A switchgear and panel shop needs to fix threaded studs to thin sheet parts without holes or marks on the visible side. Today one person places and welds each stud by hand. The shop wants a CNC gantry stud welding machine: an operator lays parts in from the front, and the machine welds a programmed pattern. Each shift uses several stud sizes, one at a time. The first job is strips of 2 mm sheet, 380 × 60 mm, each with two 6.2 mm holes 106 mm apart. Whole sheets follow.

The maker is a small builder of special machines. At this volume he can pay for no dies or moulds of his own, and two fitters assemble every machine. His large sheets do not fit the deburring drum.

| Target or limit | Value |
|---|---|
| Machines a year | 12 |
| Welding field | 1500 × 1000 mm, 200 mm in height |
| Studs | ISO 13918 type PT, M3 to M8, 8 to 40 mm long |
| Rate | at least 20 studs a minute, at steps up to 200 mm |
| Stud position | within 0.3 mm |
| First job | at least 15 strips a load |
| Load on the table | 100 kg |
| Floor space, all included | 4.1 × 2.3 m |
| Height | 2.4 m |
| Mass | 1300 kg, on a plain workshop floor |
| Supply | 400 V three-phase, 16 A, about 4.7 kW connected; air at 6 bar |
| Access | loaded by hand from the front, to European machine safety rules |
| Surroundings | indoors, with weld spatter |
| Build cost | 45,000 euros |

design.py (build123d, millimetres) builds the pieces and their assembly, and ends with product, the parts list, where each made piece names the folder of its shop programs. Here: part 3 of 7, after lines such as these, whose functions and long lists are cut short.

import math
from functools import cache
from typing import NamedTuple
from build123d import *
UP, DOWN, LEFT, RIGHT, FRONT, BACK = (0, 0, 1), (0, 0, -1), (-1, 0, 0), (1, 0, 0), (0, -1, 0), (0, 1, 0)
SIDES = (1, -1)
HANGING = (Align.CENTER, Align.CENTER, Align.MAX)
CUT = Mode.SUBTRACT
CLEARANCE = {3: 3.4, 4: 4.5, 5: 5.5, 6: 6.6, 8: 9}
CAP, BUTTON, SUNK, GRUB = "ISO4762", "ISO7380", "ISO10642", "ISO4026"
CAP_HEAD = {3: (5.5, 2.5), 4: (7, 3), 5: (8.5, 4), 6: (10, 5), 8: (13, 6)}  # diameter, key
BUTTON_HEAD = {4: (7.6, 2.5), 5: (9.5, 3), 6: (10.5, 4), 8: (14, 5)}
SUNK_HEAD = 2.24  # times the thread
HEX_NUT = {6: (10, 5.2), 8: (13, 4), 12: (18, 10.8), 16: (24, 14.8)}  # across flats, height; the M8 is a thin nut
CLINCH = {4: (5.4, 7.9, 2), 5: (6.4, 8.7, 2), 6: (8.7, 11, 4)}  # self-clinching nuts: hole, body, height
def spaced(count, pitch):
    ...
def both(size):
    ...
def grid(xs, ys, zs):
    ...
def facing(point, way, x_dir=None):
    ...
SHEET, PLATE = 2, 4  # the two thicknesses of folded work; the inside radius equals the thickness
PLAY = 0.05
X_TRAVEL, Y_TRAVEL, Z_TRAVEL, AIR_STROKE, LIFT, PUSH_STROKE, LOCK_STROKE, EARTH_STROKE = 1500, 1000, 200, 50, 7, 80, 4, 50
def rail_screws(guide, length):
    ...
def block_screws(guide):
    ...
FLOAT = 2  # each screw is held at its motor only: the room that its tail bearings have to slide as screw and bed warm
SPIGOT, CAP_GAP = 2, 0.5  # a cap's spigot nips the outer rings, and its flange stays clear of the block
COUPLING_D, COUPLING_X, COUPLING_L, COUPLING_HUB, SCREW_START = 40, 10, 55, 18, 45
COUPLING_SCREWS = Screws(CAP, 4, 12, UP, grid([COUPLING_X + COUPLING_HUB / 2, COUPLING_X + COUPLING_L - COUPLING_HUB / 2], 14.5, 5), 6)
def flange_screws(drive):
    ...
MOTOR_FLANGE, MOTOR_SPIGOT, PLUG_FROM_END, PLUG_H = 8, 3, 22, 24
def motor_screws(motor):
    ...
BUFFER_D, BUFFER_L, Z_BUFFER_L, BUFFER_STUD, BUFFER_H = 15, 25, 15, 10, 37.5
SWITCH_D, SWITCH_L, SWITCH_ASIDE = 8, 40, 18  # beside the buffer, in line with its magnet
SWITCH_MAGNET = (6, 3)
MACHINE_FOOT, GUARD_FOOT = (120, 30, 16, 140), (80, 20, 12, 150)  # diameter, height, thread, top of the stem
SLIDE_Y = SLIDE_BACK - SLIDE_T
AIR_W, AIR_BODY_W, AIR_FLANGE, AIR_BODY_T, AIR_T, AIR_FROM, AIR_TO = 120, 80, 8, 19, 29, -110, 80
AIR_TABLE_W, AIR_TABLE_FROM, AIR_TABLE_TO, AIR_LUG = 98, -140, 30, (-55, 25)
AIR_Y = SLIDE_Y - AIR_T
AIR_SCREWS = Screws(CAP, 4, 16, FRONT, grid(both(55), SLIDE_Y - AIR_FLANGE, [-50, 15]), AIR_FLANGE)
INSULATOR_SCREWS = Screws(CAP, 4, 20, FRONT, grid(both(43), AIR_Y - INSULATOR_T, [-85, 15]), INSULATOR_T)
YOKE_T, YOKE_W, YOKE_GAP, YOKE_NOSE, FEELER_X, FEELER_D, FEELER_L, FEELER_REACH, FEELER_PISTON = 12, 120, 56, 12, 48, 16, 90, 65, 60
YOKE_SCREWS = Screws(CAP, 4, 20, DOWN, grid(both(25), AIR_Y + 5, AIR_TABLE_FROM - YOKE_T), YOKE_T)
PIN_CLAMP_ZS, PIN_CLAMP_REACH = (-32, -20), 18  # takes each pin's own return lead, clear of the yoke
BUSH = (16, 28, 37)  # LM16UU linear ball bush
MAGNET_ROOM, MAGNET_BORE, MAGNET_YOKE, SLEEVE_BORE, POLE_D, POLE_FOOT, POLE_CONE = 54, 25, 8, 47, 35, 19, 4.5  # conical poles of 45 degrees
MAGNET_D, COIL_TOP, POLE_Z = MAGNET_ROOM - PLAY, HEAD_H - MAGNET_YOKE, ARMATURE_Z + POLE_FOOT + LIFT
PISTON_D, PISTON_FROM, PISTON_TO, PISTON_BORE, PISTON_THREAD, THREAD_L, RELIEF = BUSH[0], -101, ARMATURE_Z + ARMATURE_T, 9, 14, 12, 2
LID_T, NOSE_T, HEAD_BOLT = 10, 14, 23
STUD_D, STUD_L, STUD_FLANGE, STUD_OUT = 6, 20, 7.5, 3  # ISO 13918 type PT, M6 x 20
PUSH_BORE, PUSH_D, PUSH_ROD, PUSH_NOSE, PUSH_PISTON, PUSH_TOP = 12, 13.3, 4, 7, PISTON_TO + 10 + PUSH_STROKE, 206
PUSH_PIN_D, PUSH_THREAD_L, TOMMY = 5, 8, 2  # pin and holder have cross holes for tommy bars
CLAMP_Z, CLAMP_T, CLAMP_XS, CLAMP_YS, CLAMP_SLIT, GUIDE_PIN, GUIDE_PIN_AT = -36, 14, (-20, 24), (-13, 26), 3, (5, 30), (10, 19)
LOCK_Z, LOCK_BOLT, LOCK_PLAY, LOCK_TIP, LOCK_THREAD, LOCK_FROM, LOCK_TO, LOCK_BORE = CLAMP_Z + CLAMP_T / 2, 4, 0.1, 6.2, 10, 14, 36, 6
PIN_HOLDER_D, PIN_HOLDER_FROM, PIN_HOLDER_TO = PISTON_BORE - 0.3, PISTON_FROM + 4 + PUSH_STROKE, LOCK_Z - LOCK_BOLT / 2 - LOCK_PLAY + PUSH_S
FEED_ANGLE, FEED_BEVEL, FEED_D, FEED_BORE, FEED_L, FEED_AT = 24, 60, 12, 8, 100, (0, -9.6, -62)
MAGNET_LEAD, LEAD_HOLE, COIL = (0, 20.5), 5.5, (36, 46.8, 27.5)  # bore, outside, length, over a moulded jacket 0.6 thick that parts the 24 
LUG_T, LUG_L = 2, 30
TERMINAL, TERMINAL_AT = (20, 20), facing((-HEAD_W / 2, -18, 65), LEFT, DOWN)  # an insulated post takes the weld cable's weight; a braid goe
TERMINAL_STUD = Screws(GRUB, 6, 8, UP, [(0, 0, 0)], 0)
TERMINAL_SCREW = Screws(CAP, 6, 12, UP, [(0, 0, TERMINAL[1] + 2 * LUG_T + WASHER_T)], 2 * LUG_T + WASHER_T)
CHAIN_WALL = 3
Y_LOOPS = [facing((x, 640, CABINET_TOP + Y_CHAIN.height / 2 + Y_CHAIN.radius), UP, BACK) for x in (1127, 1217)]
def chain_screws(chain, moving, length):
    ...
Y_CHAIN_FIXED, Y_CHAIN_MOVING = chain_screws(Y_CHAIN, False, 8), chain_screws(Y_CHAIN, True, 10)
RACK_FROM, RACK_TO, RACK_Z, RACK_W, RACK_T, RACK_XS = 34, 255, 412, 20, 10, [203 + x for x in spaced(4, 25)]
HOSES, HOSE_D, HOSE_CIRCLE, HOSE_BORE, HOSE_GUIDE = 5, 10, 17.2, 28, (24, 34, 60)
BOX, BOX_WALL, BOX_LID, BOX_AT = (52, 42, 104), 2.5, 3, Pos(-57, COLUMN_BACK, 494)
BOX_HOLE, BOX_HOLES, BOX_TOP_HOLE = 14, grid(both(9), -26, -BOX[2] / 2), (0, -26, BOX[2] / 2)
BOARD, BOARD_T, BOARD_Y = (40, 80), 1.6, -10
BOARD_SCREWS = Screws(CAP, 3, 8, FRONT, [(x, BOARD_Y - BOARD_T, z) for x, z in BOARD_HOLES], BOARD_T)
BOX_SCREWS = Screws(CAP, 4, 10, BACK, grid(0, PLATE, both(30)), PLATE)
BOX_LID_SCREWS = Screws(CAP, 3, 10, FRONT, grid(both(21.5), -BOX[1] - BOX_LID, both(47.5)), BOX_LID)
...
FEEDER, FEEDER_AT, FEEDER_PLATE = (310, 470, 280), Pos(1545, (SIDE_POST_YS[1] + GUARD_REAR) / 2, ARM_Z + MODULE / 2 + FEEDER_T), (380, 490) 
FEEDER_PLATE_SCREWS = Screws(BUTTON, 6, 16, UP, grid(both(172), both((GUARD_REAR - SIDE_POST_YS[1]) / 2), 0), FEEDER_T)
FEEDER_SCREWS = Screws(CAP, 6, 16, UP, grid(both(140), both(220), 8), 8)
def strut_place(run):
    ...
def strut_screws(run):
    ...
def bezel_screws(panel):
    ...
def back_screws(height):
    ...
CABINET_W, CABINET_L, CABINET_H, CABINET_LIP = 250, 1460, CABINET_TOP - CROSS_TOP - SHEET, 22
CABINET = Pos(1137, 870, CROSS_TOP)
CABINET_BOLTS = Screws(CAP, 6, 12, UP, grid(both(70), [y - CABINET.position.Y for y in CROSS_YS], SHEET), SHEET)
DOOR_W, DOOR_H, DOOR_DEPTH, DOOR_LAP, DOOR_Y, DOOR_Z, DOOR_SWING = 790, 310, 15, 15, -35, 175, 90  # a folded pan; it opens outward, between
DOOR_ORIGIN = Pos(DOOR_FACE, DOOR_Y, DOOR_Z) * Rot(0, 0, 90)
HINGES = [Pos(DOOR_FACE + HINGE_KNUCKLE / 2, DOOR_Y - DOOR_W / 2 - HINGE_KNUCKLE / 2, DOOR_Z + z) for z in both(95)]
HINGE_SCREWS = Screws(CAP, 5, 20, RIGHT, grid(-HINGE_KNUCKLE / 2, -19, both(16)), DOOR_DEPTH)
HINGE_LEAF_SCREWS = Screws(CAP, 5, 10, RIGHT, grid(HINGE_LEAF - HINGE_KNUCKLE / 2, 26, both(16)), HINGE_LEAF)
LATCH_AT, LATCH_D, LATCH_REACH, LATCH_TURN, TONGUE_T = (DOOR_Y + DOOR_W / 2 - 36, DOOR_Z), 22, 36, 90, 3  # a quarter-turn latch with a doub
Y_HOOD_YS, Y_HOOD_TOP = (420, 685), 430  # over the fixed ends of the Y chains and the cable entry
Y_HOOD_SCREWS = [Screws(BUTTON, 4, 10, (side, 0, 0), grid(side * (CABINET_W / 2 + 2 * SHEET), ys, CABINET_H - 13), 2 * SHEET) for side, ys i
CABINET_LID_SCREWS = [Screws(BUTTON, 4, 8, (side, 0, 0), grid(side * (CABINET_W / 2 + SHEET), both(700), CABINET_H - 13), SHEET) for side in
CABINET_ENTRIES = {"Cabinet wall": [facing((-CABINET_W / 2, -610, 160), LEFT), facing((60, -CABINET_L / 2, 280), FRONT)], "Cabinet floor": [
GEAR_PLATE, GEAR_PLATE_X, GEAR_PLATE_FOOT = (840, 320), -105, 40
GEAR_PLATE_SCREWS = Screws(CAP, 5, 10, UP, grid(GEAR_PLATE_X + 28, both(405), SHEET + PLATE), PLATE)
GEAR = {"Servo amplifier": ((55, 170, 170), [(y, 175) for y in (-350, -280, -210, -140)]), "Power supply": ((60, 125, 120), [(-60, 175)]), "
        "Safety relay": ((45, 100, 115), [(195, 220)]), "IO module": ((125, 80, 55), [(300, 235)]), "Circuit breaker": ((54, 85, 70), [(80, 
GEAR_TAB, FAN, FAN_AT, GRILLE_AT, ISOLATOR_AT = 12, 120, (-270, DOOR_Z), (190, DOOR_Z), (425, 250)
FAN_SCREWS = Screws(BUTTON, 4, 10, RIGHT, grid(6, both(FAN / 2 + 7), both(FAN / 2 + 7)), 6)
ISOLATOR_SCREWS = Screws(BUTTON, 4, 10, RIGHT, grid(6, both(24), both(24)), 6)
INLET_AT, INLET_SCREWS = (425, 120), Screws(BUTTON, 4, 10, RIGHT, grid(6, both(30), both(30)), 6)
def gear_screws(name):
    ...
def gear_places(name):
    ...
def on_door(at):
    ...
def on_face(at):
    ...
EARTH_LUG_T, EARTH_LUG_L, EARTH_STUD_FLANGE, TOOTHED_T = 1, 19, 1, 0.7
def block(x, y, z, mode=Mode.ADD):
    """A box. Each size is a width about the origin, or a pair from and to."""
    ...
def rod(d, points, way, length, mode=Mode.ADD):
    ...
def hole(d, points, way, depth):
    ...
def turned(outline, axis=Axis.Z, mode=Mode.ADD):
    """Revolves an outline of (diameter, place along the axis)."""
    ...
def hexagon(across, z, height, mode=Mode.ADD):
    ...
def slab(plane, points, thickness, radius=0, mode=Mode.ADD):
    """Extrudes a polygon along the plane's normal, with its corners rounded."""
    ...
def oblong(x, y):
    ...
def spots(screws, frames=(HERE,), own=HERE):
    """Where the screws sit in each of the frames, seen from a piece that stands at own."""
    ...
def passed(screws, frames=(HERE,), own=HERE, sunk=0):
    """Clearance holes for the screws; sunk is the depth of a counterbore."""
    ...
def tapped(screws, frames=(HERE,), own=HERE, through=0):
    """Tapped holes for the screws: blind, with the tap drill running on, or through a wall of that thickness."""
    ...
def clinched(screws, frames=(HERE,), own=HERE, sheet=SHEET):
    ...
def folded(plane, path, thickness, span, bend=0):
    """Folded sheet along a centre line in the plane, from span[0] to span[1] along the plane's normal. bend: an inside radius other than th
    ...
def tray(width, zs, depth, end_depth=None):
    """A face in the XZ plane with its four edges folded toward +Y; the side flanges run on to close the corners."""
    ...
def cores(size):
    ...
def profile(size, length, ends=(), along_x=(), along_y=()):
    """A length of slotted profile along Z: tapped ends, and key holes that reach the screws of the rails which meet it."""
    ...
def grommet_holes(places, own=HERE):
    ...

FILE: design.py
@cache
def make_earth_bar():
    with BuildPart() as bar:
        block(*EARTH_BAR[:2], (0, EARTH_BAR[2]))
        hole(AIR_PORT_THREAD, grid(AIR_PORT_XS, 0, 0), UP, EARTH_BAR[2])
        passed(BAR_SCREW, HOLDERS, EARTH_BAR_AT)
        tapped(EARTH_SCREWS, through=EARTH_BAR[2])
    return bar.part


@cache
def make_rear_edge():
    with BuildPart() as edge:
        block(TABLE_L + 2 * EDGE_W, EDGE_W, (-PLANK_T, 0))
        passed(REAR_BAR_SCREWS)
    return edge.part


@cache
def make_rear_earth_bar():
    with BuildPart() as bar:
        block(*REAR_BAR[:2], (0, REAR_BAR[2]))
        hole(AIR_PORT_THREAD, grid(REAR_PORT_XS, -REAR_BAR[1] / 2, REAR_PORT_Z), BACK, REAR_BAR[1])
        passed(REAR_BAR_SCREWS)
        tapped(REAR_EARTH_SCREWS)
    return bar.part


# ================================================================ Guard
POST_L, POST_MID = GUARD_TOP - POST_Z, (GUARD_TOP + POST_Z) / 2
FOOT_CORES, WING_CORES = ([z + x for x in cores(OBLONG)] for z in (FOOT_RAIL_Z, WING_RAIL_Z))


def post(along_x, along_y=()):
    profile(HEAVY, POST_L, (), [z - POST_MID for z in along_x], [z - POST_MID for z in along_y])
    hole(GUARD_FOOT[2], [(0, 0, -POST_L / 2)], UP, 45)


@cache
def make_door_post():
    with BuildPart() as bar:
        post([*FOOT_CORES, *WING_CORES, HEAD_RAIL_Z])
    return bar.part


@cache
def make_front_post():
    with BuildPart() as bar:
        post([*FOOT_CORES, *WING_CORES, HEAD_RAIL_Z], [*FOOT_CORES, WAIST_Z, HEAD_RAIL_Z])
    return bar.part


@cache
def make_rear_post():
    with BuildPart() as bar:
        post([*FOOT_CORES, ARM_Z, HEAD_RAIL_Z], [*FOOT_CORES, WAIST_Z, HEAD_RAIL_Z])
    return bar.part


@cache
def make_front_rail():
    with BuildPart() as bar:
        profile(OBLONG, OPENING, SIDES)
    return bar.part


@cache
def make_front_head_rail():
    with BuildPart() as bar:
        profile(SQUARE, OPENING, SIDES)
    return bar.part


@cache
def make_wing_rail():
    with BuildPart() as bar:
        profile(OBLONG, WING, SIDES)
    return bar.part


@cache
def make_wing_head_rail():
    with BuildPart() as bar:
        profile(SQUARE, WING, SIDES)
    return bar.part


@cache
def make_side_foot_rail():
    with BuildPart() as bar:
        profile(OBLONG, SIDE, SIDES, [y - SIDE_Y for y in SIDE_POST_YS])
    return bar.part


@cache
def make_side_rail():
    with BuildPart() as bar:
        profile(SQUARE, SIDE, SIDES, [y - SIDE_Y for y in (*SIDE_POST_YS, HOSE_MAST_Y)])
    return bar.part


MULLION_CORES = [side * REAR_POST_X + x for side in SIDES for x in cores(OBLONG)]


@cache
def make_rear_foot_rail():
    with BuildPart() as bar:
        profile(OBLONG, REAR, SIDES, MULLION_CORES)
    return bar.part


@cache
def make_rear_head_rail():
    with BuildPart() as bar:
        profile(SQUARE, REAR, SIDES, MULLION_CORES)
    return bar.part


@cache
def make_mullion():
    with BuildPart() as bar:
        profile(OBLONG, PANEL_TO - PANEL_FROM, SIDES)
    return bar.part


@cache
def make_side_post():
    with BuildPart() as bar:
        profile(SQUARE, SIDE_POST_L, SIDES, [ARM_Z - PANEL_FROM - SIDE_POST_L / 2])
    return bar.part


@cache
def make_hose_mast():
    with BuildPart() as bar:
        profile(SQUARE, HOSE_MAST_L, [-1])
    return bar.part


@cache
def make_shelf_arm():
    with BuildPart() as bar:
        profile(SQUARE, ARM_L, [-1])
    return bar.part


@cache
def make_feeder_arm():
    with BuildPart() as bar:
        profile(SQUARE, FEEDER_ARM_L, [-1])
    return bar.part


@cache
def make_bumper_rail():
    with BuildPart() as bar:
        profile(OBLONG, BUMPER_L)
        passed(BUMPER_SCREWS, own=BUMPER)
    return bar.part


def mitred_strut(run):
    length = run * math.sqrt(2)
    profile(SQUARE, length + 2 * MODULE)
    for end in SIDES:
        split(bisect_by=Plane((0, 0, end * length / 2), z_dir=(1, 0, -end)))
    for screws in strut_screws(run):
        passed(screws, own=strut_place(run), sunk=MODULE)


@cache
def make_strut():
    with BuildPart() as strut:
        mitred_strut(STRUT_RUN)
    return strut.part


@cache
def make_shelf_strut():
    with BuildPart() as strut:
        mitred_strut(SHELF_STRUT_RUN)
    return strut.part


def panel_clips(panel):
    """Each clip's place on the rim of the opening, with its Z pointing inward, and the rim it is on. The outside is toward -Y."""
    width, height = panel.width, panel.top - panel.bottom
    xs, zs = (spaced(count, (size - 2 * panel.margin) / max(count - 1, 1)) for count, size in ((panel.along, width), (panel.up, height)))
    return ([(Pos(x, 0, -height / 2), 0) for x in xs] + [(Pos(x, 0, height / 2) * Rot(0, 180, 0), 1) for x in xs if panel.top_rail]
            + [(Pos(-width / 2, 0, z) * Rot(0, 90, 0), 2) for z in zs] + [(Pos(width / 2, 0, z) * Rot(0, -90, 0), 3) for z in zs])


def guard_panel(panel):
    slab(Plane.XZ.offset(CLIP_T / 2), oblong(*sheet_size(panel)), SHEET, 2)
    passed(CLIP_SCREWS, [place for place, _ in panel_clips(panel)])


def sheet_size(panel):
    return panel.width - 2 * PANEL_GAP, panel.top - panel.bottom - 2 * PANEL_GAP


def clip_screw_places(panel):
    """On a cross-broken panel each head bears where the facet has begun to rise."""
    inward = CLIP_SCREW - PANEL_GAP + BUTTON_HEAD[CLIP_SCREWS.size][0] / 2
    return [place * Pos(0, -2 * panel.crown * inward / sheet_size(panel)[rim < 2], 0) for place, rim in panel_clips(panel)]


def cross_broken_panel(panel):
    width, height = sheet_size(panel)
    slab(Plane.XZ.offset(CLIP_T / 2), oblong(width, height), SHEET)
    for face, mode in ((CLIP_T / 2 + SHEET, Mode.ADD), (CLIP_T / 2, CUT)):
        with BuildSketch(Plane.XZ.offset(face)) as rim:
            Rectangle(width, height)
        loft([rim.sketch.face(), Vertex(0, -face - panel.crown, 0)], mode=mode)
    with BuildSketch(Plane.XZ) as cuts:
        Circle(CROWN_HOLE / 2)
        Rectangle(math.hypot(width, height), CROWN_SEAM, 180 + math.degrees(math.atan2(height, width)), (Align.MIN, Align.CENTER))
        with Locations(*[(spot.position.X, spot.position.Z) for spot in spots(CLIP_SCREWS, clip_screw_places(panel))]):
            Circle(CLEARANCE[CLIP_SCREWS.size] / 2)
    extrude(cuts.sketch, CLIP_T + panel.crown, mode=CUT)


@cache
def make_rear_panel():
    with BuildPart() as sheet:
        cross_broken_panel(REAR_PANEL)
    return sheet.part


@cache
def make_bay_panel():
    with BuildPart() as sheet:
        guard_panel(BAY_PANEL)
    return sheet.part


@cache
def make_sill_panel():
    with BuildPart() as sheet:
        guard_panel(SILL_PANEL)
    return sheet.part


@cache
def make_rear_end_panel():
    with BuildPart() as sheet:
        cross_broken_panel(REAR_END_PANEL)
    return sheet.part


@cache
def make_side_panel():
    with BuildPart() as sheet:
        cross_broken_panel(SIDE_PANEL)
    return sheet.part


@cache
def make_low_side_panel():
    with BuildPart() as sheet:
        guard_panel(LOW_SIDE_PANEL)
    return sheet.part


@cache
def make_skirt():
    with BuildPart() as sheet:
        guard_panel(SKIRT)
    return sheet.part


@cache
def make_wing_panel():
    with BuildPart() as sheet:
        guard_panel(WING_PANEL)
    return sheet.part


@cache
def make_low_wing_panel():
    with BuildPart() as sheet:
        guard_panel(LOW_WING_PANEL)
    return sheet.part


@cache
def make_gap_cover():
    """Hangs from the waist rail and laps the cabinet's lid, 5 away from it."""
    length, drop = GAP_COVER
    x, z = GAP_COVER_XS[0] + SHEET / 2, -SHEET / 2
    with BuildPart() as cover:
        folded(Plane.XZ, [(x, -drop), (x, z), (GAP_COVER_XS[1], z)], SHEET, (-length / 2, length / 2))
        passed(GAP_COVER_SCREWS)
    return cover.part


POST_COVER_ORIGIN = Pos(0, 0, POST_COVER_FROM)


def post_cover():
    front, side, rear = POST_COVER_Y + SHEET / 2, POST_COVER_XS[1] - SHEET / 2, -MODULE / 2 - SHEET / 2
    folded(Plane.XY, [(POST_COVER_XS[0], front), (side, front), (side, rear), (side + POST_COVER_FLANGE, rear)], SHEET, (0, POST_COVER_TO - POST_COVER_FROM))
    passed(POST_COVER_SCREWS[0], own=POST_COVER_ORIGIN)
    passed(CURTAIN_SCREWS[0], own=POST_COVER_ORIGIN)


@cache
def make_right_post_cover():
    with BuildPart() as cover:
        post_cover()
    return cover.part


@cache
def make_left_post_cover():
    with BuildPart() as cover:
        post_cover()
        mirror(about=Plane.YZ, mode=Mode.REPLACE)
    return cover.part


@cache
def make_conduit_plate():
    (x0, x1), (y0, y1) = CONDUIT_PLATE
    with BuildPart() as plate:
        slab(Plane.XY, oblong((x0, x1), (y0, y1)), SHEET, 5)
        hole(GLAND_THREAD + 0.5, [(0, 0, 0)], UP, SHEET)
        passed(CONDUIT_PLATE_SCREWS)
    return plate.part


# ================================================================ Console
@cache
def make_shelf():
    with BuildPart() as shelf:
        slab(Plane.XY, SHELF, SHELF_T, 10)
        passed(SHELF_SCREWS)
        tapped(HEEL_FOOT_SCREWS, [CONSOLE * heel for heel in HEELS], SHELF_AT, SHELF_T)
        tapped(strut_screws(SHELF_STRUT_RUN)[1], [SHELF_STRUT_ROOT], SHELF_AT, SHELF_T)
    return shelf.part


@cache
def make_feeder_plate():
    with BuildPart() as plate:
        slab(Plane.XY, oblong(*FEEDER_PLATE), -FEEDER_T, 10)
        passed(FEEDER_PLATE_SCREWS)
        tapped(FEEDER_SCREWS, through=FEEDER_T)
    return plate.part


@cache
def make_console_strap():
    """Ties the monitor to the console."""
    with BuildPart() as strap:
        with BuildSketch(Plane.YZ) as outline:
            Polygon(*oblong(STRAP_W, (0, STRAP_TOP)), align=None)
            fillet(outline.vertices().group_by(Axis.Y)[-1], 30)
            fillet(outline.vertices().group_by(Axis.Y)[0], 4)
        extrude(outline.sketch, PLATE)
        for screws in (STRAP_SCREWS, STRAP_TOP_SCREWS, STAY_SCREW):
            passed(screws)
        tapped(BIN_SCREWS, [BIN_AT], STRAPS[1], PLATE)
    return strap.part


@cache
def make_console_heel():
    foot = PLATE / 2 - CONSOLE_LIFT
    with BuildPart() as heel:
        folded(Plane.XZ, [(PLATE / 2, HEEL_TOP), (PLATE / 2, foot), (HEEL_FOOT, foot)], PLATE, (-HEEL_W / 2, HEEL_W / 2))
        passed(HEEL_SCREWS)
        passed(HEEL_FOOT_SCREWS)
    return heel.part


def console_stay(k, web):
    """A folded strip from the corner post to the left strap: a tab at each end, and between them a web of that height."""
    (root, tip), length, half = (STAY_ROOT_ZS[k], STAY_ZS[k]), math.dist(*STAY_PATH[1:3]), STAY_H / 2
    first, last, beyond = 20, length - 20, 100
    top = [(-beyond, root + half), (first, root + half), (last, tip + half), (length + beyond, tip + half)]
    under = [(-beyond, root - half), (first, root - half), *[(at, z + half - web) for at, z in ((2 * first, root), (last - first, tip)) if web < STAY_H], (last, tip - half), (length + beyond, tip - half)]
    folded(Plane.XY, STAY_PATH, PLATE, (tip - half, root + half))
    slab(Plane(Pos(*STAY_PATH[1]) * Rot(0, 0, STAY_TURN) * Plane.XZ.location).offset(-beyond), top + under[::-1], 2 * beyond, mode=Mode.INTERSECT)
    passed(STAY_ROOT_SCREWS)
    passed(STAY_SCREW, [CONSOLE * STRAPS[1]], STAY_ROOT)


@cache
def make_lower_stay():
    with BuildPart() as stay:
        console_stay(0, STAY_H)
    return stay.part


@cache
def make_console_stay():
    with BuildPart() as stay:
        console_stay(1, STAY_WEB)
    return stay.part


BIN_ORIGIN = BIN_AT * Pos(0, BIN[1] / 2, -BIN[2]) * Rot(90, 0, 0)


@cache
def make_stud_bin():
    with BuildPart() as box:
        tray(BIN[0], (-BIN[1] / 2, BIN[1] / 2), BIN[2])
        passed(BIN_SCREWS, [BIN_AT], BIN_ORIGIN)
    return box.part


def window(size, at):
    slab(Plane.XZ.offset(-SHEET), [(x + at.X, z + at.Z) for x, z in oblong(*size)], SHEET, 2, CUT)


CONSOLE_GROMMETS = [facing((*CONSOLE_GROMMET, CONSOLE_H), UP), facing((*CONSOLE_GROMMET, 0), DOWN)]


@cache
def make_console_case():
    with BuildPart() as case:
        tray(CONSOLE_W, (0, CONSOLE_H), CONSOLE_D)
        for panel, place in ((CNC, CNC_AT), (KEYPAD, KEYPAD_AT)):
            window([size - 2 * BEZEL_LAP for size in panel[:2]], place.position)
            clinched(bezel_screws(panel), [place])
        hole(BUTTON_HOLE, [(x, 0, z) for places in BUTTONS.values() for x, z in places], BACK, SHEET)
        clinched(STRAP_SCREWS, STRAPS)
        clinched(STAY_SCREW, STRAPS[1:])
        clinched(HEEL_SCREWS, HEELS)
        passed(BIN_SCREWS._replace(grip=2 * SHEET + PLATE), [BIN_AT])  # room for the tips, behind the strap
        grommet_holes(CONSOLE_GROMMETS)
        for screws in back_screws(CONSOLE_H):
            passed(screws)
    return case.part


@cache
def make_monitor_case():
    with BuildPart() as case:
        tray(CONSOLE_W, (0, MONITOR_H), CONSOLE_D)
        window(SCREEN, Vector(0, 0, SCREEN_Z))
        passed(MONITOR_SCREWS)
        clinched(STRAP_TOP_SCREWS, STRAPS, MONITOR_BOX)
        grommet_holes(CONSOLE_GROMMETS[1:])
        hole(GLAND_THREAD + 0.5, [tuple(MONITOR_GLAND.position)], DOWN, SHEET)
        for screws in back_screws(MONITOR_H):
            passed(screws)
    return case.part


def console_back(height):
    x, y = CONSOLE_W / 2 - 1.5 * SHEET, CONSOLE_D - SHEET / 2
    folded(Plane.XY, [(-x, CONSOLE_D - BACK_LIP), (-x, y), (x, y), (x, CONSOLE_D - BACK_LIP)], SHEET, (SHEET + 0.5, height - SHEET - 0.5))
    with BuildSketch(Plane.XZ.offset(-CONSOLE_D)) as vents:
        with Locations(*[(x, z + dz) for x in spaced(4, 90) for z in (60, height - 60) for dz in spaced(3, 14)]):
            SlotOverall(70, 6)
    extrude(vents.sketch, SHEET, mode=CUT)
    for screws in back_screws(height):
        clinched(screws)


@cache
def make_console_back():
    with BuildPart() as back:
        console_back(CONSOLE_H)
    return back.part


@cache
def make_monitor_back():
    with BuildPart() as back:
        console_back(MONITOR_H)
    return back.part


# ================================================================ Cabinet
@cache
def make_cabinet_floor():
    with BuildPart() as floor:
        slab(Plane.XY, oblong(CABINET_W, CABINET_L), SHEET, 2)
        passed(CABINET_BOLTS)
        clinched(GEAR_PLATE_SCREWS)
        grommet_holes(CABINET_ENTRIES["Cabinet floor"])
    return floor.part


@cache
def make_cabinet_wall():
    x, y, open_side = (SHEET - CABINET_W) / 2, (CABINET_L - SHEET) / 2, CABINET_W / 2 - SHEET
    with BuildPart() as wall:
        folded(Plane.XY, [(open_side, -y), (x, -y), (x, y), (open_side, y)], SHEET, (SHEET, CABINET_H))
        block((-CABINET_W / 2, 4 * SHEET - CABINET_W / 2), CABINET_L, (CABINET_H - SHEET, CABINET_H), CUT)  # clears the bend of the lid
        clinched(CABINET_LID_SCREWS[1])
        clinched(Y_HOOD_SCREWS[1])
        grommet_holes(CABINET_ENTRIES["Cabinet wall"])
    return wall.part


@cache
def make_cabinet_face():
    plane = Plane.YZ.offset(CABINET_W / 2 - SHEET)
    with BuildPart() as face:
        slab(plane, oblong(CABINET_L, (SHEET, CABINET_H - SHEET)), SHEET)
        slab(plane, [(y + DOOR_Y, z + DOOR_Z) for y, z in oblong(DOOR_W - 2 * DOOR_LAP, DOOR_H - 2 * DOOR_LAP)], SHEET, 5, CUT)
        clinched(HINGE_SCREWS, HINGES)
        clinched(CABINET_LID_SCREWS[0])
        clinched(Y_HOOD_SCREWS[0])
        for screws, at in ((ISOLATOR_SCREWS, ISOLATOR_AT), (INLET_SCREWS, INLET_AT)):
            hole(45, [tuple(on_face(at).position)], LEFT, SHEET)
            clinched(screws, [on_face(at)])
    return face.part


@cache
def make_cabinet_lid():
    """The Y chains lie on it."""
    x, z = (CABINET_W + SHEET) / 2, CABINET_H + SHEET / 2
    with BuildPart() as lid:
        folded(Plane.XZ, [(-x, CABINET_H - CABINET_LIP), (-x, z), (x, z), (x, CABINET_H - CABINET_LIP)], SHEET, (-CABINET_L / 2, CABINET_L / 2))
        for screws in CABINET_LID_SCREWS + Y_HOOD_SCREWS:
            passed(screws)
        clinched(Y_CHAIN_FIXED, Y_LOOPS, CABINET)
        grommet_holes(CABINET_ENTRIES["Cabinet lid"])
    return lid.part


@cache
def make_y_chain_hood():
    """Straddles the cabinet's lid."""
    x, z, low = CABINET_W / 2 + 1.5 * SHEET, Y_HOOD_TOP - SHEET / 2, CABINET_H - CABINET_LIP
    with BuildPart() as hood:
        folded(Plane.XZ, [(-x, low), (-x, z), (x, z), (x, low)], SHEET, (-Y_HOOD_YS[1], -Y_HOOD_YS[0]))
        for screws in Y_HOOD_SCREWS:
            passed(screws)
    return hood.part


@cache
def make_cabinet_door():
    with BuildPart() as door:
        tray(DOOR_W, both(-DOOR_H / 2), DOOR_DEPTH)
        for at in (FAN_AT, GRILLE_AT):
            window((FAN + 1, FAN + 1), (DOOR_ORIGIN.inverse() * on_door(at)).position)
            clinched(FAN_SCREWS, [on_door(at)], DOOR_ORIGIN)
        clinched(HINGE_LEAF_SCREWS, HINGES, DOOR_ORIGIN)
        hole(LATCH_D + 0.5, [tuple((DOOR_ORIGIN.inverse() * on_door(LATCH_AT)).position)], BACK, SHEET)
    return door.part


@cache
def make_gear_plate():
    x, z = GEAR_PLATE_X + PLATE / 2, SHEET + PLATE / 2
    with BuildPart() as plate:
        folded(Plane.XZ, [(x, GEAR_PLATE[1]), (x, z), (GEAR_PLATE_X + GEAR_PLATE_FOOT, z)], PLATE, (-GEAR_PLATE[0] / 2, GEAR_PLATE[0] / 2))
        passed(GEAR_PLATE_SCREWS)
        for name in GEAR:
            tapped(gear_screws(name), gear_places(name), through=PLATE)
    return plate.part


# ================================================================ Standard parts
@cache
def make_screw(kind, size, length):
    tip = min(0.12 * size, 0.6)
    shank = [(0, -length), (size - 2 * tip, -length), (size, tip - length)]
    with BuildPart() as screw:
        if kind == CAP:
            head, key = CAP_HEAD[size]
            turned([*shank, (size, 0), (head, 0), (head, 0.9 * size), (0.9 * head, size), (0, size)])
            hexagon(key, 0.45 * size, size, CUT)
        elif kind == BUTTON:
            head, key = BUTTON_HEAD[size]
            turned([*shank, (size, 0), (head, 0), (head, 0.08 * size), (0.88 * head, 0.25 * size), (1.2 * key, 0.55 * size), (0, 0.55 * size)])
            hexagon(key, 0.2 * size, size, CUT)
        elif kind == SUNK:
            turned([*shank, (size, (1 - SUNK_HEAD) * size / 2), (SUNK_HEAD * size, 0), (0, 0)])
            hexagon(BUTTON_HEAD[size][1], -0.4 * size, size, CUT)
        else:
            turned([*shank, (size, 0), (0, 0)])
            hexagon(size / 2, -size / 2, size, CUT)
    return screw.part


@cache
def make_hex_nut(size):
    with BuildPart() as nut:
        hexagon(HEX_NUT[size][0], 0, HEX_NUT[size][1])
        hole(size, [(0, 0, 0)], UP, HEX_NUT[size][1])
    return nut.part


@cache
def make_clinch_nut(size):
    shank, body, height = CLINCH[size]
    with BuildPart() as nut:
        turned([(size, -0.9), (shank, -0.9), (shank, 0), (body, 0), (body, height), (size, height)])
    return nut.part


@cache
def make_switch_magnet():
    with BuildPart() as magnet:
        rod(SWITCH_MAGNET[0], [(0, 0, 0)], UP, SWITCH_MAGNET[1])
    return magnet.part


@cache
def make_earth_stud():
    with BuildPart() as stud:
        turned([(0, 0), (STUD_FLANGE, 0), (STUD_FLANGE, EARTH_STUD_FLANGE), (STUD_D, EARTH_STUD_FLANGE), (STUD_D, 10), (0, 10)])
    return stud.part


@cache
def make_earth_lug():
    with BuildPart() as lug:
        rod(11, [(0, 0, 0)], UP, EARTH_LUG_T)
        block((0, EARTH_LUG_L), 4, (0, EARTH_LUG_T))
        rod(5, [(EARTH_LUG_L, 0, 2.6)], LEFT, 10)
        hole(6.4, [(0, 0, 0)], UP, EARTH_LUG_T)
    return lug.part


@cache
def make_washer(d, thick):
    with BuildPart() as washer:
        turned([(6.4, 0), (d, 0), (d, thick), (6.4, thick)])
    return washer.part


@cache
def make_dowel(d, length):
    with BuildPart() as pin:
        turned([(0, 0), (d - 1.2, 0), (d, 0.6), (d, length - 0.6), (d - 1.2, length), (0, length)])
    return pin.part


def hammer_head():
    """Drops into a slot 8 and locks behind its lips by a quarter turn."""
    with BuildSketch() as head:
        Circle(7.5)
        Rectangle(7.8, 15, mode=Mode.INTERSECT)
    extrude(head.sketch, -4)


@cache
def make_slot_nut():
    with BuildPart() as nut:
        hammer_head()
        rod(7.8, [(0, 0, 0)], UP, 3)
        hole(6, [(0, 0, -4)], UP, 7)
    return nut.part


@cache
def make_slot_stone():
    """A heavy slot 8 nut, M8; the slot runs along Y."""
    with BuildPart() as stone:
        slab(Plane.XZ.offset(-11), [(-7, 0), (7, 0), (7, -4), (4.5, -6.5), (-4.5, -6.5), (-7, -4)], 22)
        hole(8, [(0, 0, 0)], DOWN, 6.5)
    return stone.part


@cache
def make_panel_clip():
    with BuildPart() as clip:
        hammer_head()
        rod(7.8, [(0, 0, 0)], UP, LIP)
        slab(Plane.XZ.offset(-CLIP_T / 2), [(x, LIP) for x in both(CLIP_L / 2)] + [(-CLIP_L / 2, LIP + 17), (-6, LIP + CLIP_H), (6, LIP + CLIP_H), (CLIP_L / 2, LIP + 17)], CLIP_T)
        tapped(CLIP_SCREWS, [Pos(0, 0, LIP)], through=CLIP_T)
    return clip.part


@cache
def make_foot_pad(foot):
    d, height, size, _ = foot
    with BuildPart() as pad:
        turned([(0, 0), (d, 0), (d, height / 3), (2.5 * size, height), (size, height), (size, height / 2), (0, height / 2)])
    return pad.part


@cache
def make_foot_stem(foot):
    _, height, size, top = foot
    with BuildPart() as stem:
        rod(size, [(0, 0, height / 2)], UP, top - height / 2)
        hexagon(size + 3, height, 8)
    return stem.part


@cache
def make_grommet():
    with BuildPart() as grommet:
        turned([(GROMMET_BORE, GROMMET_LIP), (GROMMET_D - 4, GROMMET_LIP), (GROMMET_D, 0), (GROMMET_HOLE, 0), (GROMMET_HOLE, -SHEET), (GROMMET_HOLE + 3, -SHEET), (GROMMET_HOLE - 2, -SHEET - GROMMET_LIP), (GROMMET_BORE, -SHEET - GROMMET_LIP)])
    return grommet.part


@cache
def make_cable_entry():
    """A grommet shut by a membrane, which closes round each cable that is pushed through it."""
    with BuildPart() as entry:
        add(make_grommet())
        rod(GROMMET_BORE, [(0, 0, GROMMET_LIP)], DOWN, 1)
    return entry.part


@cache
def make_conduit_gland():
    with BuildPart() as gland:
        turned([(CONDUIT_D + 1, -12), (GLAND_THREAD, -12), (GLAND_THREAD, 0), (GLAND_D, 0), (GLAND_D, 8), (GLAND_D - 6, 8), (GLAND_D - 6, GLAND_H), (CONDUIT_D + 1, GLAND_H)])
    return gland.part


@cache
def make_gland_nut():
    with BuildPart() as nut:
        hexagon(GLAND_D, -8, 8)
        hole(GLAND_THREAD, [(0, 0, 0)], DOWN, 8)
    return nut.part


@cache
def make_cable_lug():
    with BuildPart() as lug:
        slab(Plane.XY, oblong((-6, 12), 12), LUG_T, 3)
        rod(10, [(10, 0, 5)], RIGHT, LUG_L - 10)
        hole(8.5, [(LUG_L, 0, 5)], LEFT, 14)
        hole(6.5, [(0, 0, 0)], UP, LUG_T)
    return lug.part


# ================================================================ Guides, screws and motors
def rail_outline(guide, play=0):
    w, h = guide.rail_w / 2 + play, guide.rail_h + play
    half = [(w, 0), (w, 0.3 * guide.rail_h + play), (w - 2.5, 0.45 * guide.rail_h + play), (w - 2.5, 0.6 * guide.rail_h - play), (w, 0.75 * guide.rail_h - play), (w, h - 1), (w - 1, h)]
    return half + [(-y, z) for y, z in reversed(half)]


@cache
def make_rail(guide, length):
    with BuildPart() as rail:
        slab(Plane.YZ.offset(-length / 2), rail_outline(guide), length)
        passed(rail_screws(guide, length), sunk=guide.rail_h)
    return rail.part


@cache
def make_guide_block(guide):
    body = guide.block_l - 24
    with BuildPart() as runner:
        block(body, guide.block_w, (4.5, guide.height))
        block(guide.block_l, guide.block_w - 1, (4.5, guide.height - 1))  # end caps with wipers
        slab(Plane.YZ.offset(-guide.block_l / 2), rail_outline(guide, 0.02), guide.block_l, mode=CUT)
        tapped(block_screws(guide), through=guide.depth)
    return runner.part


def journal(drive, rings, fixed):
    """From the ball track outward, in a bearing block's own sizes: neck, seat for so many bearings, and thread for the lock nut."""
    bore, _, wide = drive.bearing
    shoulder = SPIGOT + 2 * wide - (0 if fixed else FLOAT)
    seat = shoulder - rings * wide
    return [(drive.d, drive.block[0] + 4), (drive.d - 2, drive.block[0] + 3), (bore + 4, drive.block[0] + 3), (bore + 4, shoulder), (bore, shoulder), (bore, seat - drive.lock[1] - 2)], seat


@cache
def make_ball_screw(drive, tail, tail_rings):
    first, last = journal(drive, 2, True)[0], journal(drive, tail_rings, False)[0]
    with BuildPart() as screw:
        turned([(0, SCREW_START), (drive.end_d - 1, SCREW_START), (drive.end_d, SCREW_START + 0.5), (drive.end_d, drive.first + first[-1][1]),
                *[(d, drive.first + x) for d, x in reversed(first)], *[(d, tail - x) for d, x in last], (0, tail - last[-1][1])], Axis.X)
    return screw.part


@cache
def make_ball_nut(drive):
    d, length, flange, thick, flats, *_ = drive.nut
    face = -drive.housing[0] / 2
    with BuildPart() as nut:
        turned([(drive.d + 0.1, face - thick), (flange, face - thick), (flange, face), (d - 0.04, face), (d - 0.04, face + length), (drive.d + 0.1, face + length)], Axis.X)
        block(4 * length, flange, flats, Mode.INTERSECT)
        passed(flange_screws(drive))
    return nut.part

@cache
def make_bearing_ring(bearing, inner):
    bore, outside, wide = bearing
    pitch = round(bore + 0.32 * (outside - bore), 1)
    with BuildPart() as race:
        rod(pitch if inner else outside, [(0, 0, 0)], UP, wide)
        hole(bore if inner else pitch + 0.1, [(0, 0, 0)], UP, wide)
    return race.part


@cache
def make_lock_nut(drive):
    d, length = drive.lock
    bore = drive.bearing[0]
    with BuildPart() as nut:
        turned([(bore, 0), (bore + 4, 0), (bore + 4, -1), (d, -1), (d, -length), (bore, -length)], Axis.X)
        block((-length, 0), d - 3, d, Mode.INTERSECT)  # spanner flats
    return nut.part


@cache
def make_coupling(motor, drive):
    start, end, hub = COUPLING_X, COUPLING_X + COUPLING_L, COUPLING_HUB
    folds = [(d, start + hub + 1.5 + 4 * k + dx) for k in range(4) for d, dx in ((30, 0), (36, 1), (36, 3))]
    with BuildPart() as coupling:
        turned([(motor.shaft[0], start), (COUPLING_D, start), (COUPLING_D, start + hub), (30, start + hub), *folds, (30, end - hub - 1.5), (30, end - hub), (COUPLING_D, end - hub), (COUPLING_D, end),
                (drive.end_d, end), (drive.end_d, end - hub), (27, end - hub), (27, start + hub), (motor.shaft[0], start + hub)], Axis.X)
        for xs in ((start, start + hub), (end - hub, end)):
            block(xs, (0, COUPLING_D), 2, CUT)
        passed(COUPLING_SCREWS, sunk=COUPLING_D)
        tapped(COUPLING_SCREWS, through=COUPLING_D / 2)
    return coupling.part


def rotor_outline(motor, play=0):
    d, out = motor.shaft
    core, rear = motor.flange / 2 + 2 * play, 45 - motor.length
    return [(0, out), (d + 2 * play, out), (d + 2 * play, -20 + play), (core, -20 + play), (core, rear - play), (0, rear - play)]


@cache
def make_stator(motor):
    with BuildPart() as stator:
        slab(Plane.YZ, oblong(motor.flange, motor.flange), -motor.length, 4)
        rod(motor.pilot - 0.02, [(0, 0, 0)], RIGHT, MOTOR_SPIGOT)
        rod(18, [(PLUG_FROM_END - motor.length, 0, motor.flange / 2)], UP, PLUG_H)
        hole(2 * motor.size + 3, motor_screws(motor).seats, LEFT, motor.length)
        passed(motor_screws(motor))
        turned(rotor_outline(motor, PLAY), Axis.X, CUT)
    return stator.part


@cache
def make_rotor(motor):
    with BuildPart() as rotor:
        turned(rotor_outline(motor), Axis.X)
    return rotor.part


@cache
def make_buffer(length):
    with BuildPart() as buffer:
        turned([(0, -BUFFER_STUD), (5, -BUFFER_STUD), (5, 0), (BUFFER_D, 0), (BUFFER_D, length - 2), (BUFFER_D - 3, length), (0, length)], Axis.X)
    return buffer.part


@cache
def make_limit_switch():
    with BuildPart() as switch:
        rod(SWITCH_D, [(0, 0, 0)], LEFT, SWITCH_L)
    return switch.part


@cache
def make_chain(chain, moving):
    """The run that lies still, or the loop with the run that travels. Links of two side plates and two cross bars; the end link has a floor for its screws."""
    radius, half, wall = chain.radius, chain.height / 2, CHAIN_WALL
    bent = round(math.pi * radius / chain.pitch)
    pins = ([(Vector(k * chain.pitch, -radius), Vector(0, -1)) for k in range(chain.fixed_links, 0, -1)]
            + [(out * radius, out) for out in (Vector(0, -1).rotate(Axis.Z, -180 * k / bent) for k in range(bent + 1))]
            + [(Vector(k * chain.pitch, radius), Vector(0, 1)) for k in range(1, chain.moving_links + 1)])
    pins = pins[chain.fixed_links:] if moving else pins[:chain.fixed_links + 1]
    links = list(zip(pins, pins[1:]))
    plain = links[:-1] if moving else links[1:]

    def on(link, along, out):
        (a, a_out), (b, b_out) = link
        return a + (b - a) * along + (a_out + (b_out - a_out) * along) * out

    def bar(link, length, outs):
        return [on(link, 0.5 + side * length / 2, outs[k]) for side, k in ((-1, 0), (1, 0), (1, 1), (-1, 1))]

    edges = [[on(link, along, side * (half - notch)) for link in links for along, notch in ((0, 3), (0.06, 0), (0.94, 0))] + [on(links[-1], 1, side * (half - 3))] for side in SIDES]
    with BuildSketch(Plane.XZ) as cheek:
        Polygon(*edges[0], *reversed(edges[1]), align=None)
        with Locations(*[at for at, _ in pins[1:-1]]):
            RegularPolygon(half / 4, 6, mode=CUT)
    bars = [bar(link, 0.78, (half - wall, half - 0.5)) for link in plain] + [bar(link, 0.4, (0.5 - half, wall - half)) for link in plain]
    bars.append(bar(links[-1], 0.8, (-half, wall - half)) if moving else bar(links[0], 0.8, (half - wall, half)))
    with BuildSketch(Plane.XZ) as cross:
        add([Face(Wire.make_polygon(corners)) for corners in bars])
    with BuildPart() as links:
        extrude(cross.sketch, chain.width / 2 - wall, both=True)
        for y in (chain.width / 2 - wall, -chain.width / 2):
            extrude(cheek.sketch.moved(Pos(0, y, 0)), wall, dir=BACK)
        passed(chain_screws(chain, moving, 8))
    return links.part


# ================================================================ Bought parts of the Z unit and the head
def air_lug(zs, play):
    block(30 + 2 * play, (SLIDE_Y - 5 + play, SLIDE_Y - 14 - play), zs, CUT if play else Mode.ADD)
    block(20 + 2 * play, (SLIDE_Y - 14, SLIDE_Y - AIR_BODY_T - PLAY), zs, CUT if play else Mode.ADD)


@cache
def make_air_slide_body():
    with BuildPart() as body:
        block(AIR_W, (SLIDE_Y, SLIDE_Y - AIR_FLANGE), (AIR_FROM, AIR_TO))
        block(AIR_BODY_W, (SLIDE_Y, SLIDE_Y - AIR_BODY_T), (AIR_FROM, AIR_TO))
        air_lug((AIR_LUG[0] - AIR_STROKE, AIR_LUG[1]), 0.02)
        passed(AIR_SCREWS)
        rod(10, grid(AIR_BODY_W / 2, SLIDE_Y - 13.5, [45, 65]), RIGHT, 14)  # throttles
    return body.part


@cache
def make_air_slide_table():
    with BuildPart() as table:
        block(AIR_TABLE_W, (SLIDE_Y - AIR_BODY_T - PLAY, AIR_Y), (AIR_TABLE_FROM, AIR_TABLE_TO))
        air_lug(AIR_LUG, 0)
        tapped(INSULATOR_SCREWS, through=9)
        tapped(YOKE_SCREWS, through=10)
    return table.part


@cache
def make_earthing_cylinder():
    with BuildPart() as cylinder:
        turned([(4.05, -YOKE_T), (12, -YOKE_T), (12, 0), (FEELER_D, 0), (FEELER_D, FEELER_L), (9, FEELER_L), (9, FEELER_L + 14), (0, FEELER_L + 14),
                (0, FEELER_PISTON + 8), (10, FEELER_PISTON + 8), (10, FEELER_PISTON - EARTH_STROKE), (4.05, FEELER_PISTON - EARTH_STROKE)])
    return cylinder.part


@cache
def make_earthing_pin():
    with BuildPart() as pin:
        turned([(0, FEELER_PISTON + 8), (9.95, FEELER_PISTON + 8), (9.95, FEELER_PISTON), (4, FEELER_PISTON), (4, -YOKE_T - 4), (10, -YOKE_T - 4), (10, 2 - FEELER_REACH), (6, -FEELER_REACH), (0, -FEELER_REACH)])
    return pin.part


@cache
def make_pin_clamp():
    low, high = PIN_CLAMP_ZS
    with BuildPart() as clamp:
        slab(Plane.XY.offset(low), oblong((-8, PIN_CLAMP_REACH + 7), 14), high - low, 5)
        hole(10, [(0, 0, low)], UP, high - low)
        hole(8.5, [(PIN_CLAMP_REACH, 0, high)], DOWN, 9)
    return clamp.part


@cache
def make_ball_bush():
    with BuildPart() as bush:
        rod(BUSH[1], [(0, 0, 0)], UP, BUSH[2])
        hole(BUSH[0] + 0.04, [(0, 0, 0)], UP, BUSH[2])
    return bush.part


@cache
def make_lift_coil():
    with BuildPart() as coil:
        rod(COIL[1], [(0, 0, COIL_TOP)], DOWN, COIL[2])
        hole(COIL[0], [(0, 0, COIL_TOP)], DOWN, COIL[2])
    return coil.part


@cache
def make_push_cylinder():
    nose, seat = PISTON_TO - PUSH_NOSE, PUSH_PISTON - PUSH_STROKE
    with BuildPart() as cylinder:
        turned([(PUSH_ROD + PLAY, nose), (10, nose), (10, PISTON_TO), (PUSH_D, PISTON_TO), (PUSH_D, PUSH_TOP), (0, PUSH_TOP), (0, PUSH_PISTON + 9), (PUSH_BORE, PUSH_PISTON + 9), (PUSH_BORE, seat), (PUSH_ROD + PLAY, seat)])
    return cylinder.part


@cache
def make_push_rod():
    tip, seal = PIN_HOLDER_TO - PUSH_THREAD_L, PUSH_BORE - PLAY
    with BuildPart() as pusher:
        turned([(0, tip), (PUSH_ROD, tip), (PUSH_ROD, PUSH_PISTON), (seal, PUSH_PISTON), (seal, PUSH_PISTON + 9), (0, PUSH_PISTON + 9)])
    return pusher.part


LOCK_PISTON = LOCK_FROM + 4 + LOCK_STROKE


@cache
def make_lock_cylinder():
    gland, rear = LOCK_BOLT + PLAY, CLAMP_YS[1]
    with BuildPart() as cylinder:
        turned([(gland, LOCK_FROM), (LOCK_THREAD, LOCK_FROM), (LOCK_THREAD, rear), (LOCK_THREAD + 2, rear), (LOCK_THREAD + 2, LOCK_TO), (0, LOCK_TO),
                (0, LOCK_PISTON + 4), (LOCK_BORE, LOCK_PISTON + 4), (LOCK_BORE, LOCK_PISTON - LOCK_STROKE), (gland, LOCK_PISTON - LOCK_STROKE)])
    return cylinder.part


@cache
def make_lock_bolt():
    seal = LOCK_BORE - PLAY
    with BuildPart() as bolt:
        turned([(0, LOCK_TIP), (LOCK_BOLT - 0.6, LOCK_TIP), (LOCK_BOLT, LOCK_TIP + 0.3), (LOCK_BOLT, LOCK_PISTON), (seal, LOCK_PISTON), (seal, LOCK_PISTON + 4), (0, LOCK_PISTON + 4)])
    return bolt.part


@cache
def make_cable_post():
    with BuildPart() as post:
        rod(TERMINAL[0], [(0, 0, 0)], UP, TERMINAL[1])
        rod(TERMINAL_STUD.size, TERMINAL_STUD.seats, DOWN, TERMINAL_STUD.length)
        tapped(TERMINAL_SCREW, through=10)
    return post.part


@cache
def make_stud_sensor():
    """A ring sensor round the push-in joint of feed tube and hose."""
    with BuildPart() as sensor:
        rod(FEED_D + 5, [(0, 0, -14)], UP, 32)
        slab(Plane.XY.offset(-10), oblong((-34, 12), (-13, 9)), 14, 4)
        hole(FEED_D - 0.08, [(0, 0, -14)], UP, 14)  # its collet springs on to the tube
        hole(FEED_BORE, [(0, 0, 0)], UP, 4)
        hole(HOSE_D + 0.2, [(0, 0, 4)], UP, 14)
    return sensor.part


@cache
def make_hose_coupling():
    with BuildPart() as coupling:
        turned([(FEED_BORE, -66), (10, -66), (11.8, -60), (11.8, -RACK_T), (12, -RACK_T), (12, 0), (16, 0), (16, 30), (HOSE_D + 0.2, 30), (HOSE_D + 0.2, 12), (FEED_BORE, 12)])
    return coupling.part


@cache
def make_junction_box():
    width, depth, height = BOX
    with BuildPart() as box:
        slab(Plane.XZ, oblong(width, height), depth, 4)
        block(width - 2 * BOX_WALL, (-BOX_WALL, -depth), height - 2 * BOX_WALL, CUT)
        rod(8, [(x, 0, z) for x, _, z in BOX_LID_SCREWS.seats], FRONT, depth)
        rod(7, [(x, 0, z) for x, _, z in BOARD_SCREWS.seats], FRONT, -BOARD_Y)
        rod(9, [(x, 0, z) for x, _, z in BOX_SCREWS.seats], FRONT, 8)
        tapped(BOX_LID_SCREWS, through=9)
        tapped(BOARD_SCREWS, through=8)
        tapped(BOX_SCREWS, through=7)
        hole(BOX_HOLE, BOX_HOLES, UP, BOX_WALL)
        hole(BOX_HOLE, [BOX_TOP_HOLE], DOWN, BOX_WALL)
    return box.part


@cache
def make_snap_bush():
    with BuildPart() as bush:
        bore = BOX_HOLE - 2.5
        turned([(bore, 1), (BOX_HOLE + 1.5, 1), (BOX_HOLE + 1.5, 0), (BOX_HOLE, 0), (BOX_HOLE, -BOX_WALL), (BOX_HOLE + 1, -BOX_WALL), (BOX_HOLE - 1, -BOX_WALL - 2), (bore, -BOX_WALL - 2)])
    return bush.part


@cache
def make_lead_sleeve():
    d, length = LEAD_HOLE - 0.2, LID_T + MAGNET_YOKE
    with BuildPart() as sleeve:
        turned([(4.2, 1), (7, 1), (7, 0), (d, 0), (d, -length), (4.2, -length)])
    return sleeve.part


@cache
def make_junction_lid():
    with BuildPart() as lid:
        slab(Plane.XZ.offset(BOX[1]), oblong(BOX[0], BOX[2]), BOX_LID, 4)
        passed(BOX_LID_SCREWS)
    return lid.part


@cache
def make_regulator():
    width, depth, height = REGULATOR
    with BuildPart() as regulator:
        slab(Plane.XY.offset(-height / 2), oblong((-width, 0), depth), height, 4)
        rod(13, [(-35, 8, height / 2)], UP, 14)  # push-in inlet
        rod(11, [(-27, -8, -height / 2)], DOWN, 12)  # and outlet
        hole(10, [(GAUGE_AT[0], -depth / 2, 0)], BACK, 8)
        hole(REGULATOR_SPINDLE, [REGULATOR_KNOB_AT], BACK, 12)
        passed(REGULATOR_SCREWS)
    return regulator.part


@cache
def make_regulator_knob():
    with BuildPart() as knob:
        with BuildSketch(Plane(REGULATOR_KNOB_AT, z_dir=FRONT)) as grip:
            Circle(9)
            with PolarLocations(9.5, 12):
                Circle(1.3, mode=CUT)
        extrude(grip.sketch, 16)
        hole(11, [tuple(Vector(REGULATOR_KNOB_AT) + Vector(0, -13, 0))], FRONT, 3)
        rod(REGULATOR_SPINDLE, [REGULATOR_KNOB_AT], BACK, 10)
    return knob.part


@cache
def make_gauge():
    """In a rubber guard ring."""
    with BuildPart() as gauge:
        rod(GAUGE_D, [GAUGE_AT], FRONT, GAUGE_L)
        hole(DIAL_D, [(GAUGE_AT[0], DIAL_Y, 0)], FRONT, GAUGE_L)
        fillet(gauge.faces().sort_by(Axis.Y)[0].edges(), 2.5)
        rod(10, [GAUGE_AT], BACK, 17)
    return gauge.part


DIAL = Plane((GAUGE_AT[0], DIAL_Y - 1, 0), x_dir=RIGHT, z_dir=FRONT)


@cache
def make_gauge_dial():
    with BuildPart() as dial:
        rod(DIAL_D, [tuple(DIAL.origin)], BACK, 1)
        with BuildSketch(DIAL) as ticks:
            with PolarLocations(DIAL_D / 2 - 3.5, 11, -45, 270, endpoint=True):
                Rectangle(4, 0.8)
        extrude(ticks.sketch, -0.4, mode=CUT)
        hole(NEEDLE_ARBOR, [tuple(DIAL.origin)], BACK, 1)
    return dial.part


@cache
def make_gauge_needle():
    with BuildPart() as needle:
        with BuildSketch(DIAL) as hand:
            Circle(2.5)
            Polygon((-5, -1), (13, -0.3), (13, 0.3), (-5, 1), rotation=63, align=None)  # at 6 of 10 bar
        extrude(hand.sketch, 1)
        rod(NEEDLE_ARBOR, [tuple(DIAL.origin)], BACK, 1)
    return needle.part


@cache
def make_valve_block():
    width, depth, height = VALVES
    with BuildPart() as valves:
        slab(Plane.XZ, oblong(width, height), 8, 3)
        for x in VALVE_XS:
            slab(Plane.XY.offset(-height / 2), oblong((x - VALVE_W / 2, x + VALVE_W / 2), (-depth, 0)), height, 2)
        rod(VALVE_PORT[0], grid(VALVE_XS, VALVE_PORT_Y, height / 2), UP, VALVE_PORT[1])
        rod(10, [(width / 2 - 5, -5, height / 2)], UP, VALVE_PORT[1])  # inlet
        rod(9, grid(VALVE_XS, -18, -height / 2), DOWN, 16)  # silencers
        rod(5, grid(VALVE_XS, -depth, 10), FRONT, 2)  # hand overrides
        passed(VALVES_SCREWS)
    return valves.part


@cache
def make_valve_coil():
    with BuildPart() as coil:
        slab(Plane.XY, oblong(VALVE_W, (-11, 0)), VALVE_COIL_H - 7, 2)
        rod(7, [(0, -5, VALVE_COIL_H - 7)], UP, 7)  # plug
    return coil.part


@cache
def make_air_distributor():
    with BuildPart() as distributor:
        rod(12, [(0, 0, -8)], UP, 10)
        slab(Plane.XY.offset(2), oblong(10, 28), 8, 4)
        rod(8, grid(0, DISTRIBUTOR_YS, 10), UP, DISTRIBUTOR_H - 10)
        hole(VALVE_PORT[0], [(0, 0, 0)], DOWN, 8)
    return distributor.part


@cache
def make_throttle():
    collar, body = THROTTLE_L / 2, THROTTLE_L / 2 - THROTTLE_COLLAR
    half = [(9, 6), (11, 7), (11, body - 1), (10, body), (8, body), (8, collar - 3), (12, collar - 3), (12, collar), (4.2, collar)]
    with BuildPart() as throttle:
        turned(half + [(d, -z) for d, z in reversed(half)])
        rod(9, [(0, -3, 0)], FRONT, 9)
        with BuildSketch(Plane.XZ.offset(12)) as knob:
            Circle(6.5)
            with PolarLocations(6.9, 10):
                Circle(1, mode=CUT)
        extrude(knob.sketch, 7)
    return throttle.part


# ================================================================ Clamps and air fittings
TOGGLE_LINK_Y = TOGGLE_ARM / 2 + PLAY
TOGGLE_CHEEK_Y = TOGGLE_LINK_Y + TOGGLE_PLATE + PLAY


def in_works(*point):
    return tuple((TOGGLE_WORKS * Pos(*point)).position)


def from_side(point):
    return in_works(*point)[::2]


def along_the_rod(outline, mode=Mode.ADD):
    """Revolves an outline of (diameter, place) about the cylinder's axis."""
    axis = Plane(TOGGLE_WORKS * Pos(0, 0, TOGGLE_EYE[2]) * Plane.XZ.location)
    with BuildSketch(axis) as half:
        Polygon(*[(at, d / 2) for d, at in outline], align=None)
    revolve(half.sketch, Axis(axis.origin, axis.x_dir), mode=mode)


@cache
def make_toggle_clamp():
    """Two pressed cheeks on a foot: the arm's pivot below, and above it the slots that guide the rod's pin."""
    x, _, z = TOGGLE_EYE
    ends, outer = [from_side((x - back, 0, z)) for back in (0, TOGGLE_STROKE)], TOGGLE_CHEEK_Y + TOGGLE_PLATE
    leg = [(7, TOGGLE_BASE), (27, TOGGLE_BASE), (27, TOGGLE_PIVOT[2]), (17, TOGGLE_PIVOT[2] + 4), *[from_side((at, 0, z + up)) for at, up in ((-13, -4), (-17, 7), (TOGGLE_HEAD, 7), (TOGGLE_HEAD, -7))], (9, 12)]
    with BuildPart() as clamp:
        slab(Plane.XY, oblong((3, 28), 30), TOGGLE_BASE, 5)
        with BuildSketch(Plane.XZ) as cheek:
            Polygon(*leg, align=None)
            with Locations(TOGGLE_PIVOT[::2]):
                Circle(5.5)
            SlotCenterPoint((Vector(ends[0]) + Vector(ends[1])) / 2, ends[0], 9)
            SlotCenterPoint((Vector(ends[0]) + Vector(ends[1])) / 2, ends[0], TOGGLE_PIN + 2 * PLAY, mode=CUT)
        extrude(cheek.sketch, outer, both=True)
        block((-10, 50), 2 * TOGGLE_CHEEK_Y, (TOGGLE_BASE, TOGGLE_TOP), CUT)
        along_the_rod([(0, TOGGLE_NOSE), (TOGGLE_BARREL - 1, TOGGLE_NOSE), (TOGGLE_BARREL - 1, TOGGLE_HEAD), (0, TOGGLE_HEAD)])
        along_the_rod([(0, TOGGLE_NOSE), (8, TOGGLE_NOSE), (8, TOGGLE_HEAD), (0, TOGGLE_HEAD)], CUT)
        rod(TOGGLE_PIN, [(TOGGLE_PIVOT[0], -outer - 1, TOGGLE_PIVOT[2])], BACK, 2 * outer + 2)
        passed(TOGGLE_SCREWS)
    return clamp.part


@cache
def make_toggle_arm():
    (low, high), pivot, crank = TOGGLE_BOSS, Vector(TOGGLE_PIVOT[::2]), Vector(from_side(TOGGLE_CRANK))
    with BuildPart() as arm:
        with BuildSketch(Plane.XZ) as side:
            SlotCenterPoint((pivot + crank) / 2, crank, high - low)
            Polygon((crank.X, low + 0.5), (TOGGLE_REACH, low + 1), (TOGGLE_REACH, high - 1), (crank.X, high - 0.5), align=None)
            with Locations(pivot, crank):
                Circle((TOGGLE_PIN + PLAY) / 2, mode=CUT)
        extrude(side.sketch, TOGGLE_ARM / 2, both=True)
        rod(9, [(TOGGLE_REACH, 0, low)], UP, high - low)
        hole(4, [(TOGGLE_REACH, 0, low)], UP, high - low)
    return arm.part


@cache
def make_toggle_link():
    """Two plates riveted on two pins; the upper pin runs on into the slots of the cheeks."""
    crank, eye, outer = Vector(from_side(TOGGLE_CRANK)), Vector(from_side(TOGGLE_EYE)), TOGGLE_LINK_Y + TOGGLE_PLATE
    with BuildPart() as link:
        with BuildSketch(Plane.XZ) as plate:
            SlotCenterPoint((crank + eye) / 2, eye, 7)
        extrude(plate.sketch, outer, both=True)
        block((0, TOGGLE_REACH), 2 * TOGGLE_LINK_Y, (0, TOGGLE_TOP), CUT)
        for at, half in ((crank, outer), (eye, TOGGLE_CHEEK_Y + TOGGLE_PLATE + 1)):
            rod(TOGGLE_PIN, [(at.X, -half, at.Y)], BACK, 2 * half)
    return link.part


@cache
def make_toggle_rod():
    (rear, front), seal, (x, _, z) = TOGGLE_PISTON, TOGGLE_BORE - PLAY, in_works(*TOGGLE_EYE)
    with BuildPart() as pusher:
        along_the_rod([(0, rear), (seal, rear), (seal, front), (4, front), (4, TOGGLE_EYE[0]), (0, TOGGLE_EYE[0])])
        rod(7, [(x, -TOGGLE_ARM / 2, z)], BACK, TOGGLE_ARM)
        hole(TOGGLE_PIN + PLAY, [(x, -TOGGLE_ARM / 2, z)], BACK, TOGGLE_ARM)
    return pusher.part


def toggle_port(at):
    return TOGGLE_WORKS * Pos(at, TOGGLE_PORT_Y, TOGGLE_EYE[2] + TOGGLE_PORT_H)


@cache
def make_toggle_cylinder():
    """Its two banjo fittings stand beside the barrel, clear of the open spindle."""
    (rear, front), gland = TOGGLE_PISTON, 4 + PLAY
    with BuildPart() as cylinder:
        along_the_rod([(gland, TOGGLE_NOSE), (8, TOGGLE_NOSE), (8, TOGGLE_HEAD), (TOGGLE_BARREL, TOGGLE_HEAD), (TOGGLE_BARREL, TOGGLE_TAIL), (TOGGLE_BORE, TOGGLE_TAIL),
                       (TOGGLE_BORE, TOGGLE_SPIGOT), (0, TOGGLE_SPIGOT), (0, rear - TOGGLE_STROKE), (TOGGLE_BORE, rear - TOGGLE_STROKE), (TOGGLE_BORE, front), (gland, front)])
        rod(6, [in_works(at, TOGGLE_BORE / 2 + 0.5, TOGGLE_EYE[2]) for at in TOGGLE_PORTS], BACK, TOGGLE_PORT_Y - TOGGLE_BORE / 2 - 0.5)
        with Locations(*[toggle_port(at) for at in TOGGLE_PORTS]):
            Cylinder(3.5, TOGGLE_PORT_H + 4, align=HANGING)
    return cylinder.part


@cache
def make_toggle_cap():
    end = TOGGLE_TAIL - TOGGLE_CAP
    with BuildPart() as cap:
        along_the_rod([(0, TOGGLE_SPIGOT - 1), (TOGGLE_BORE, TOGGLE_SPIGOT - 1), (TOGGLE_BORE, TOGGLE_TAIL), (TOGGLE_BARREL, TOGGLE_TAIL), (TOGGLE_BARREL, end + 2), (TOGGLE_BARREL - 4, end), (0, end)])
    return cap.part
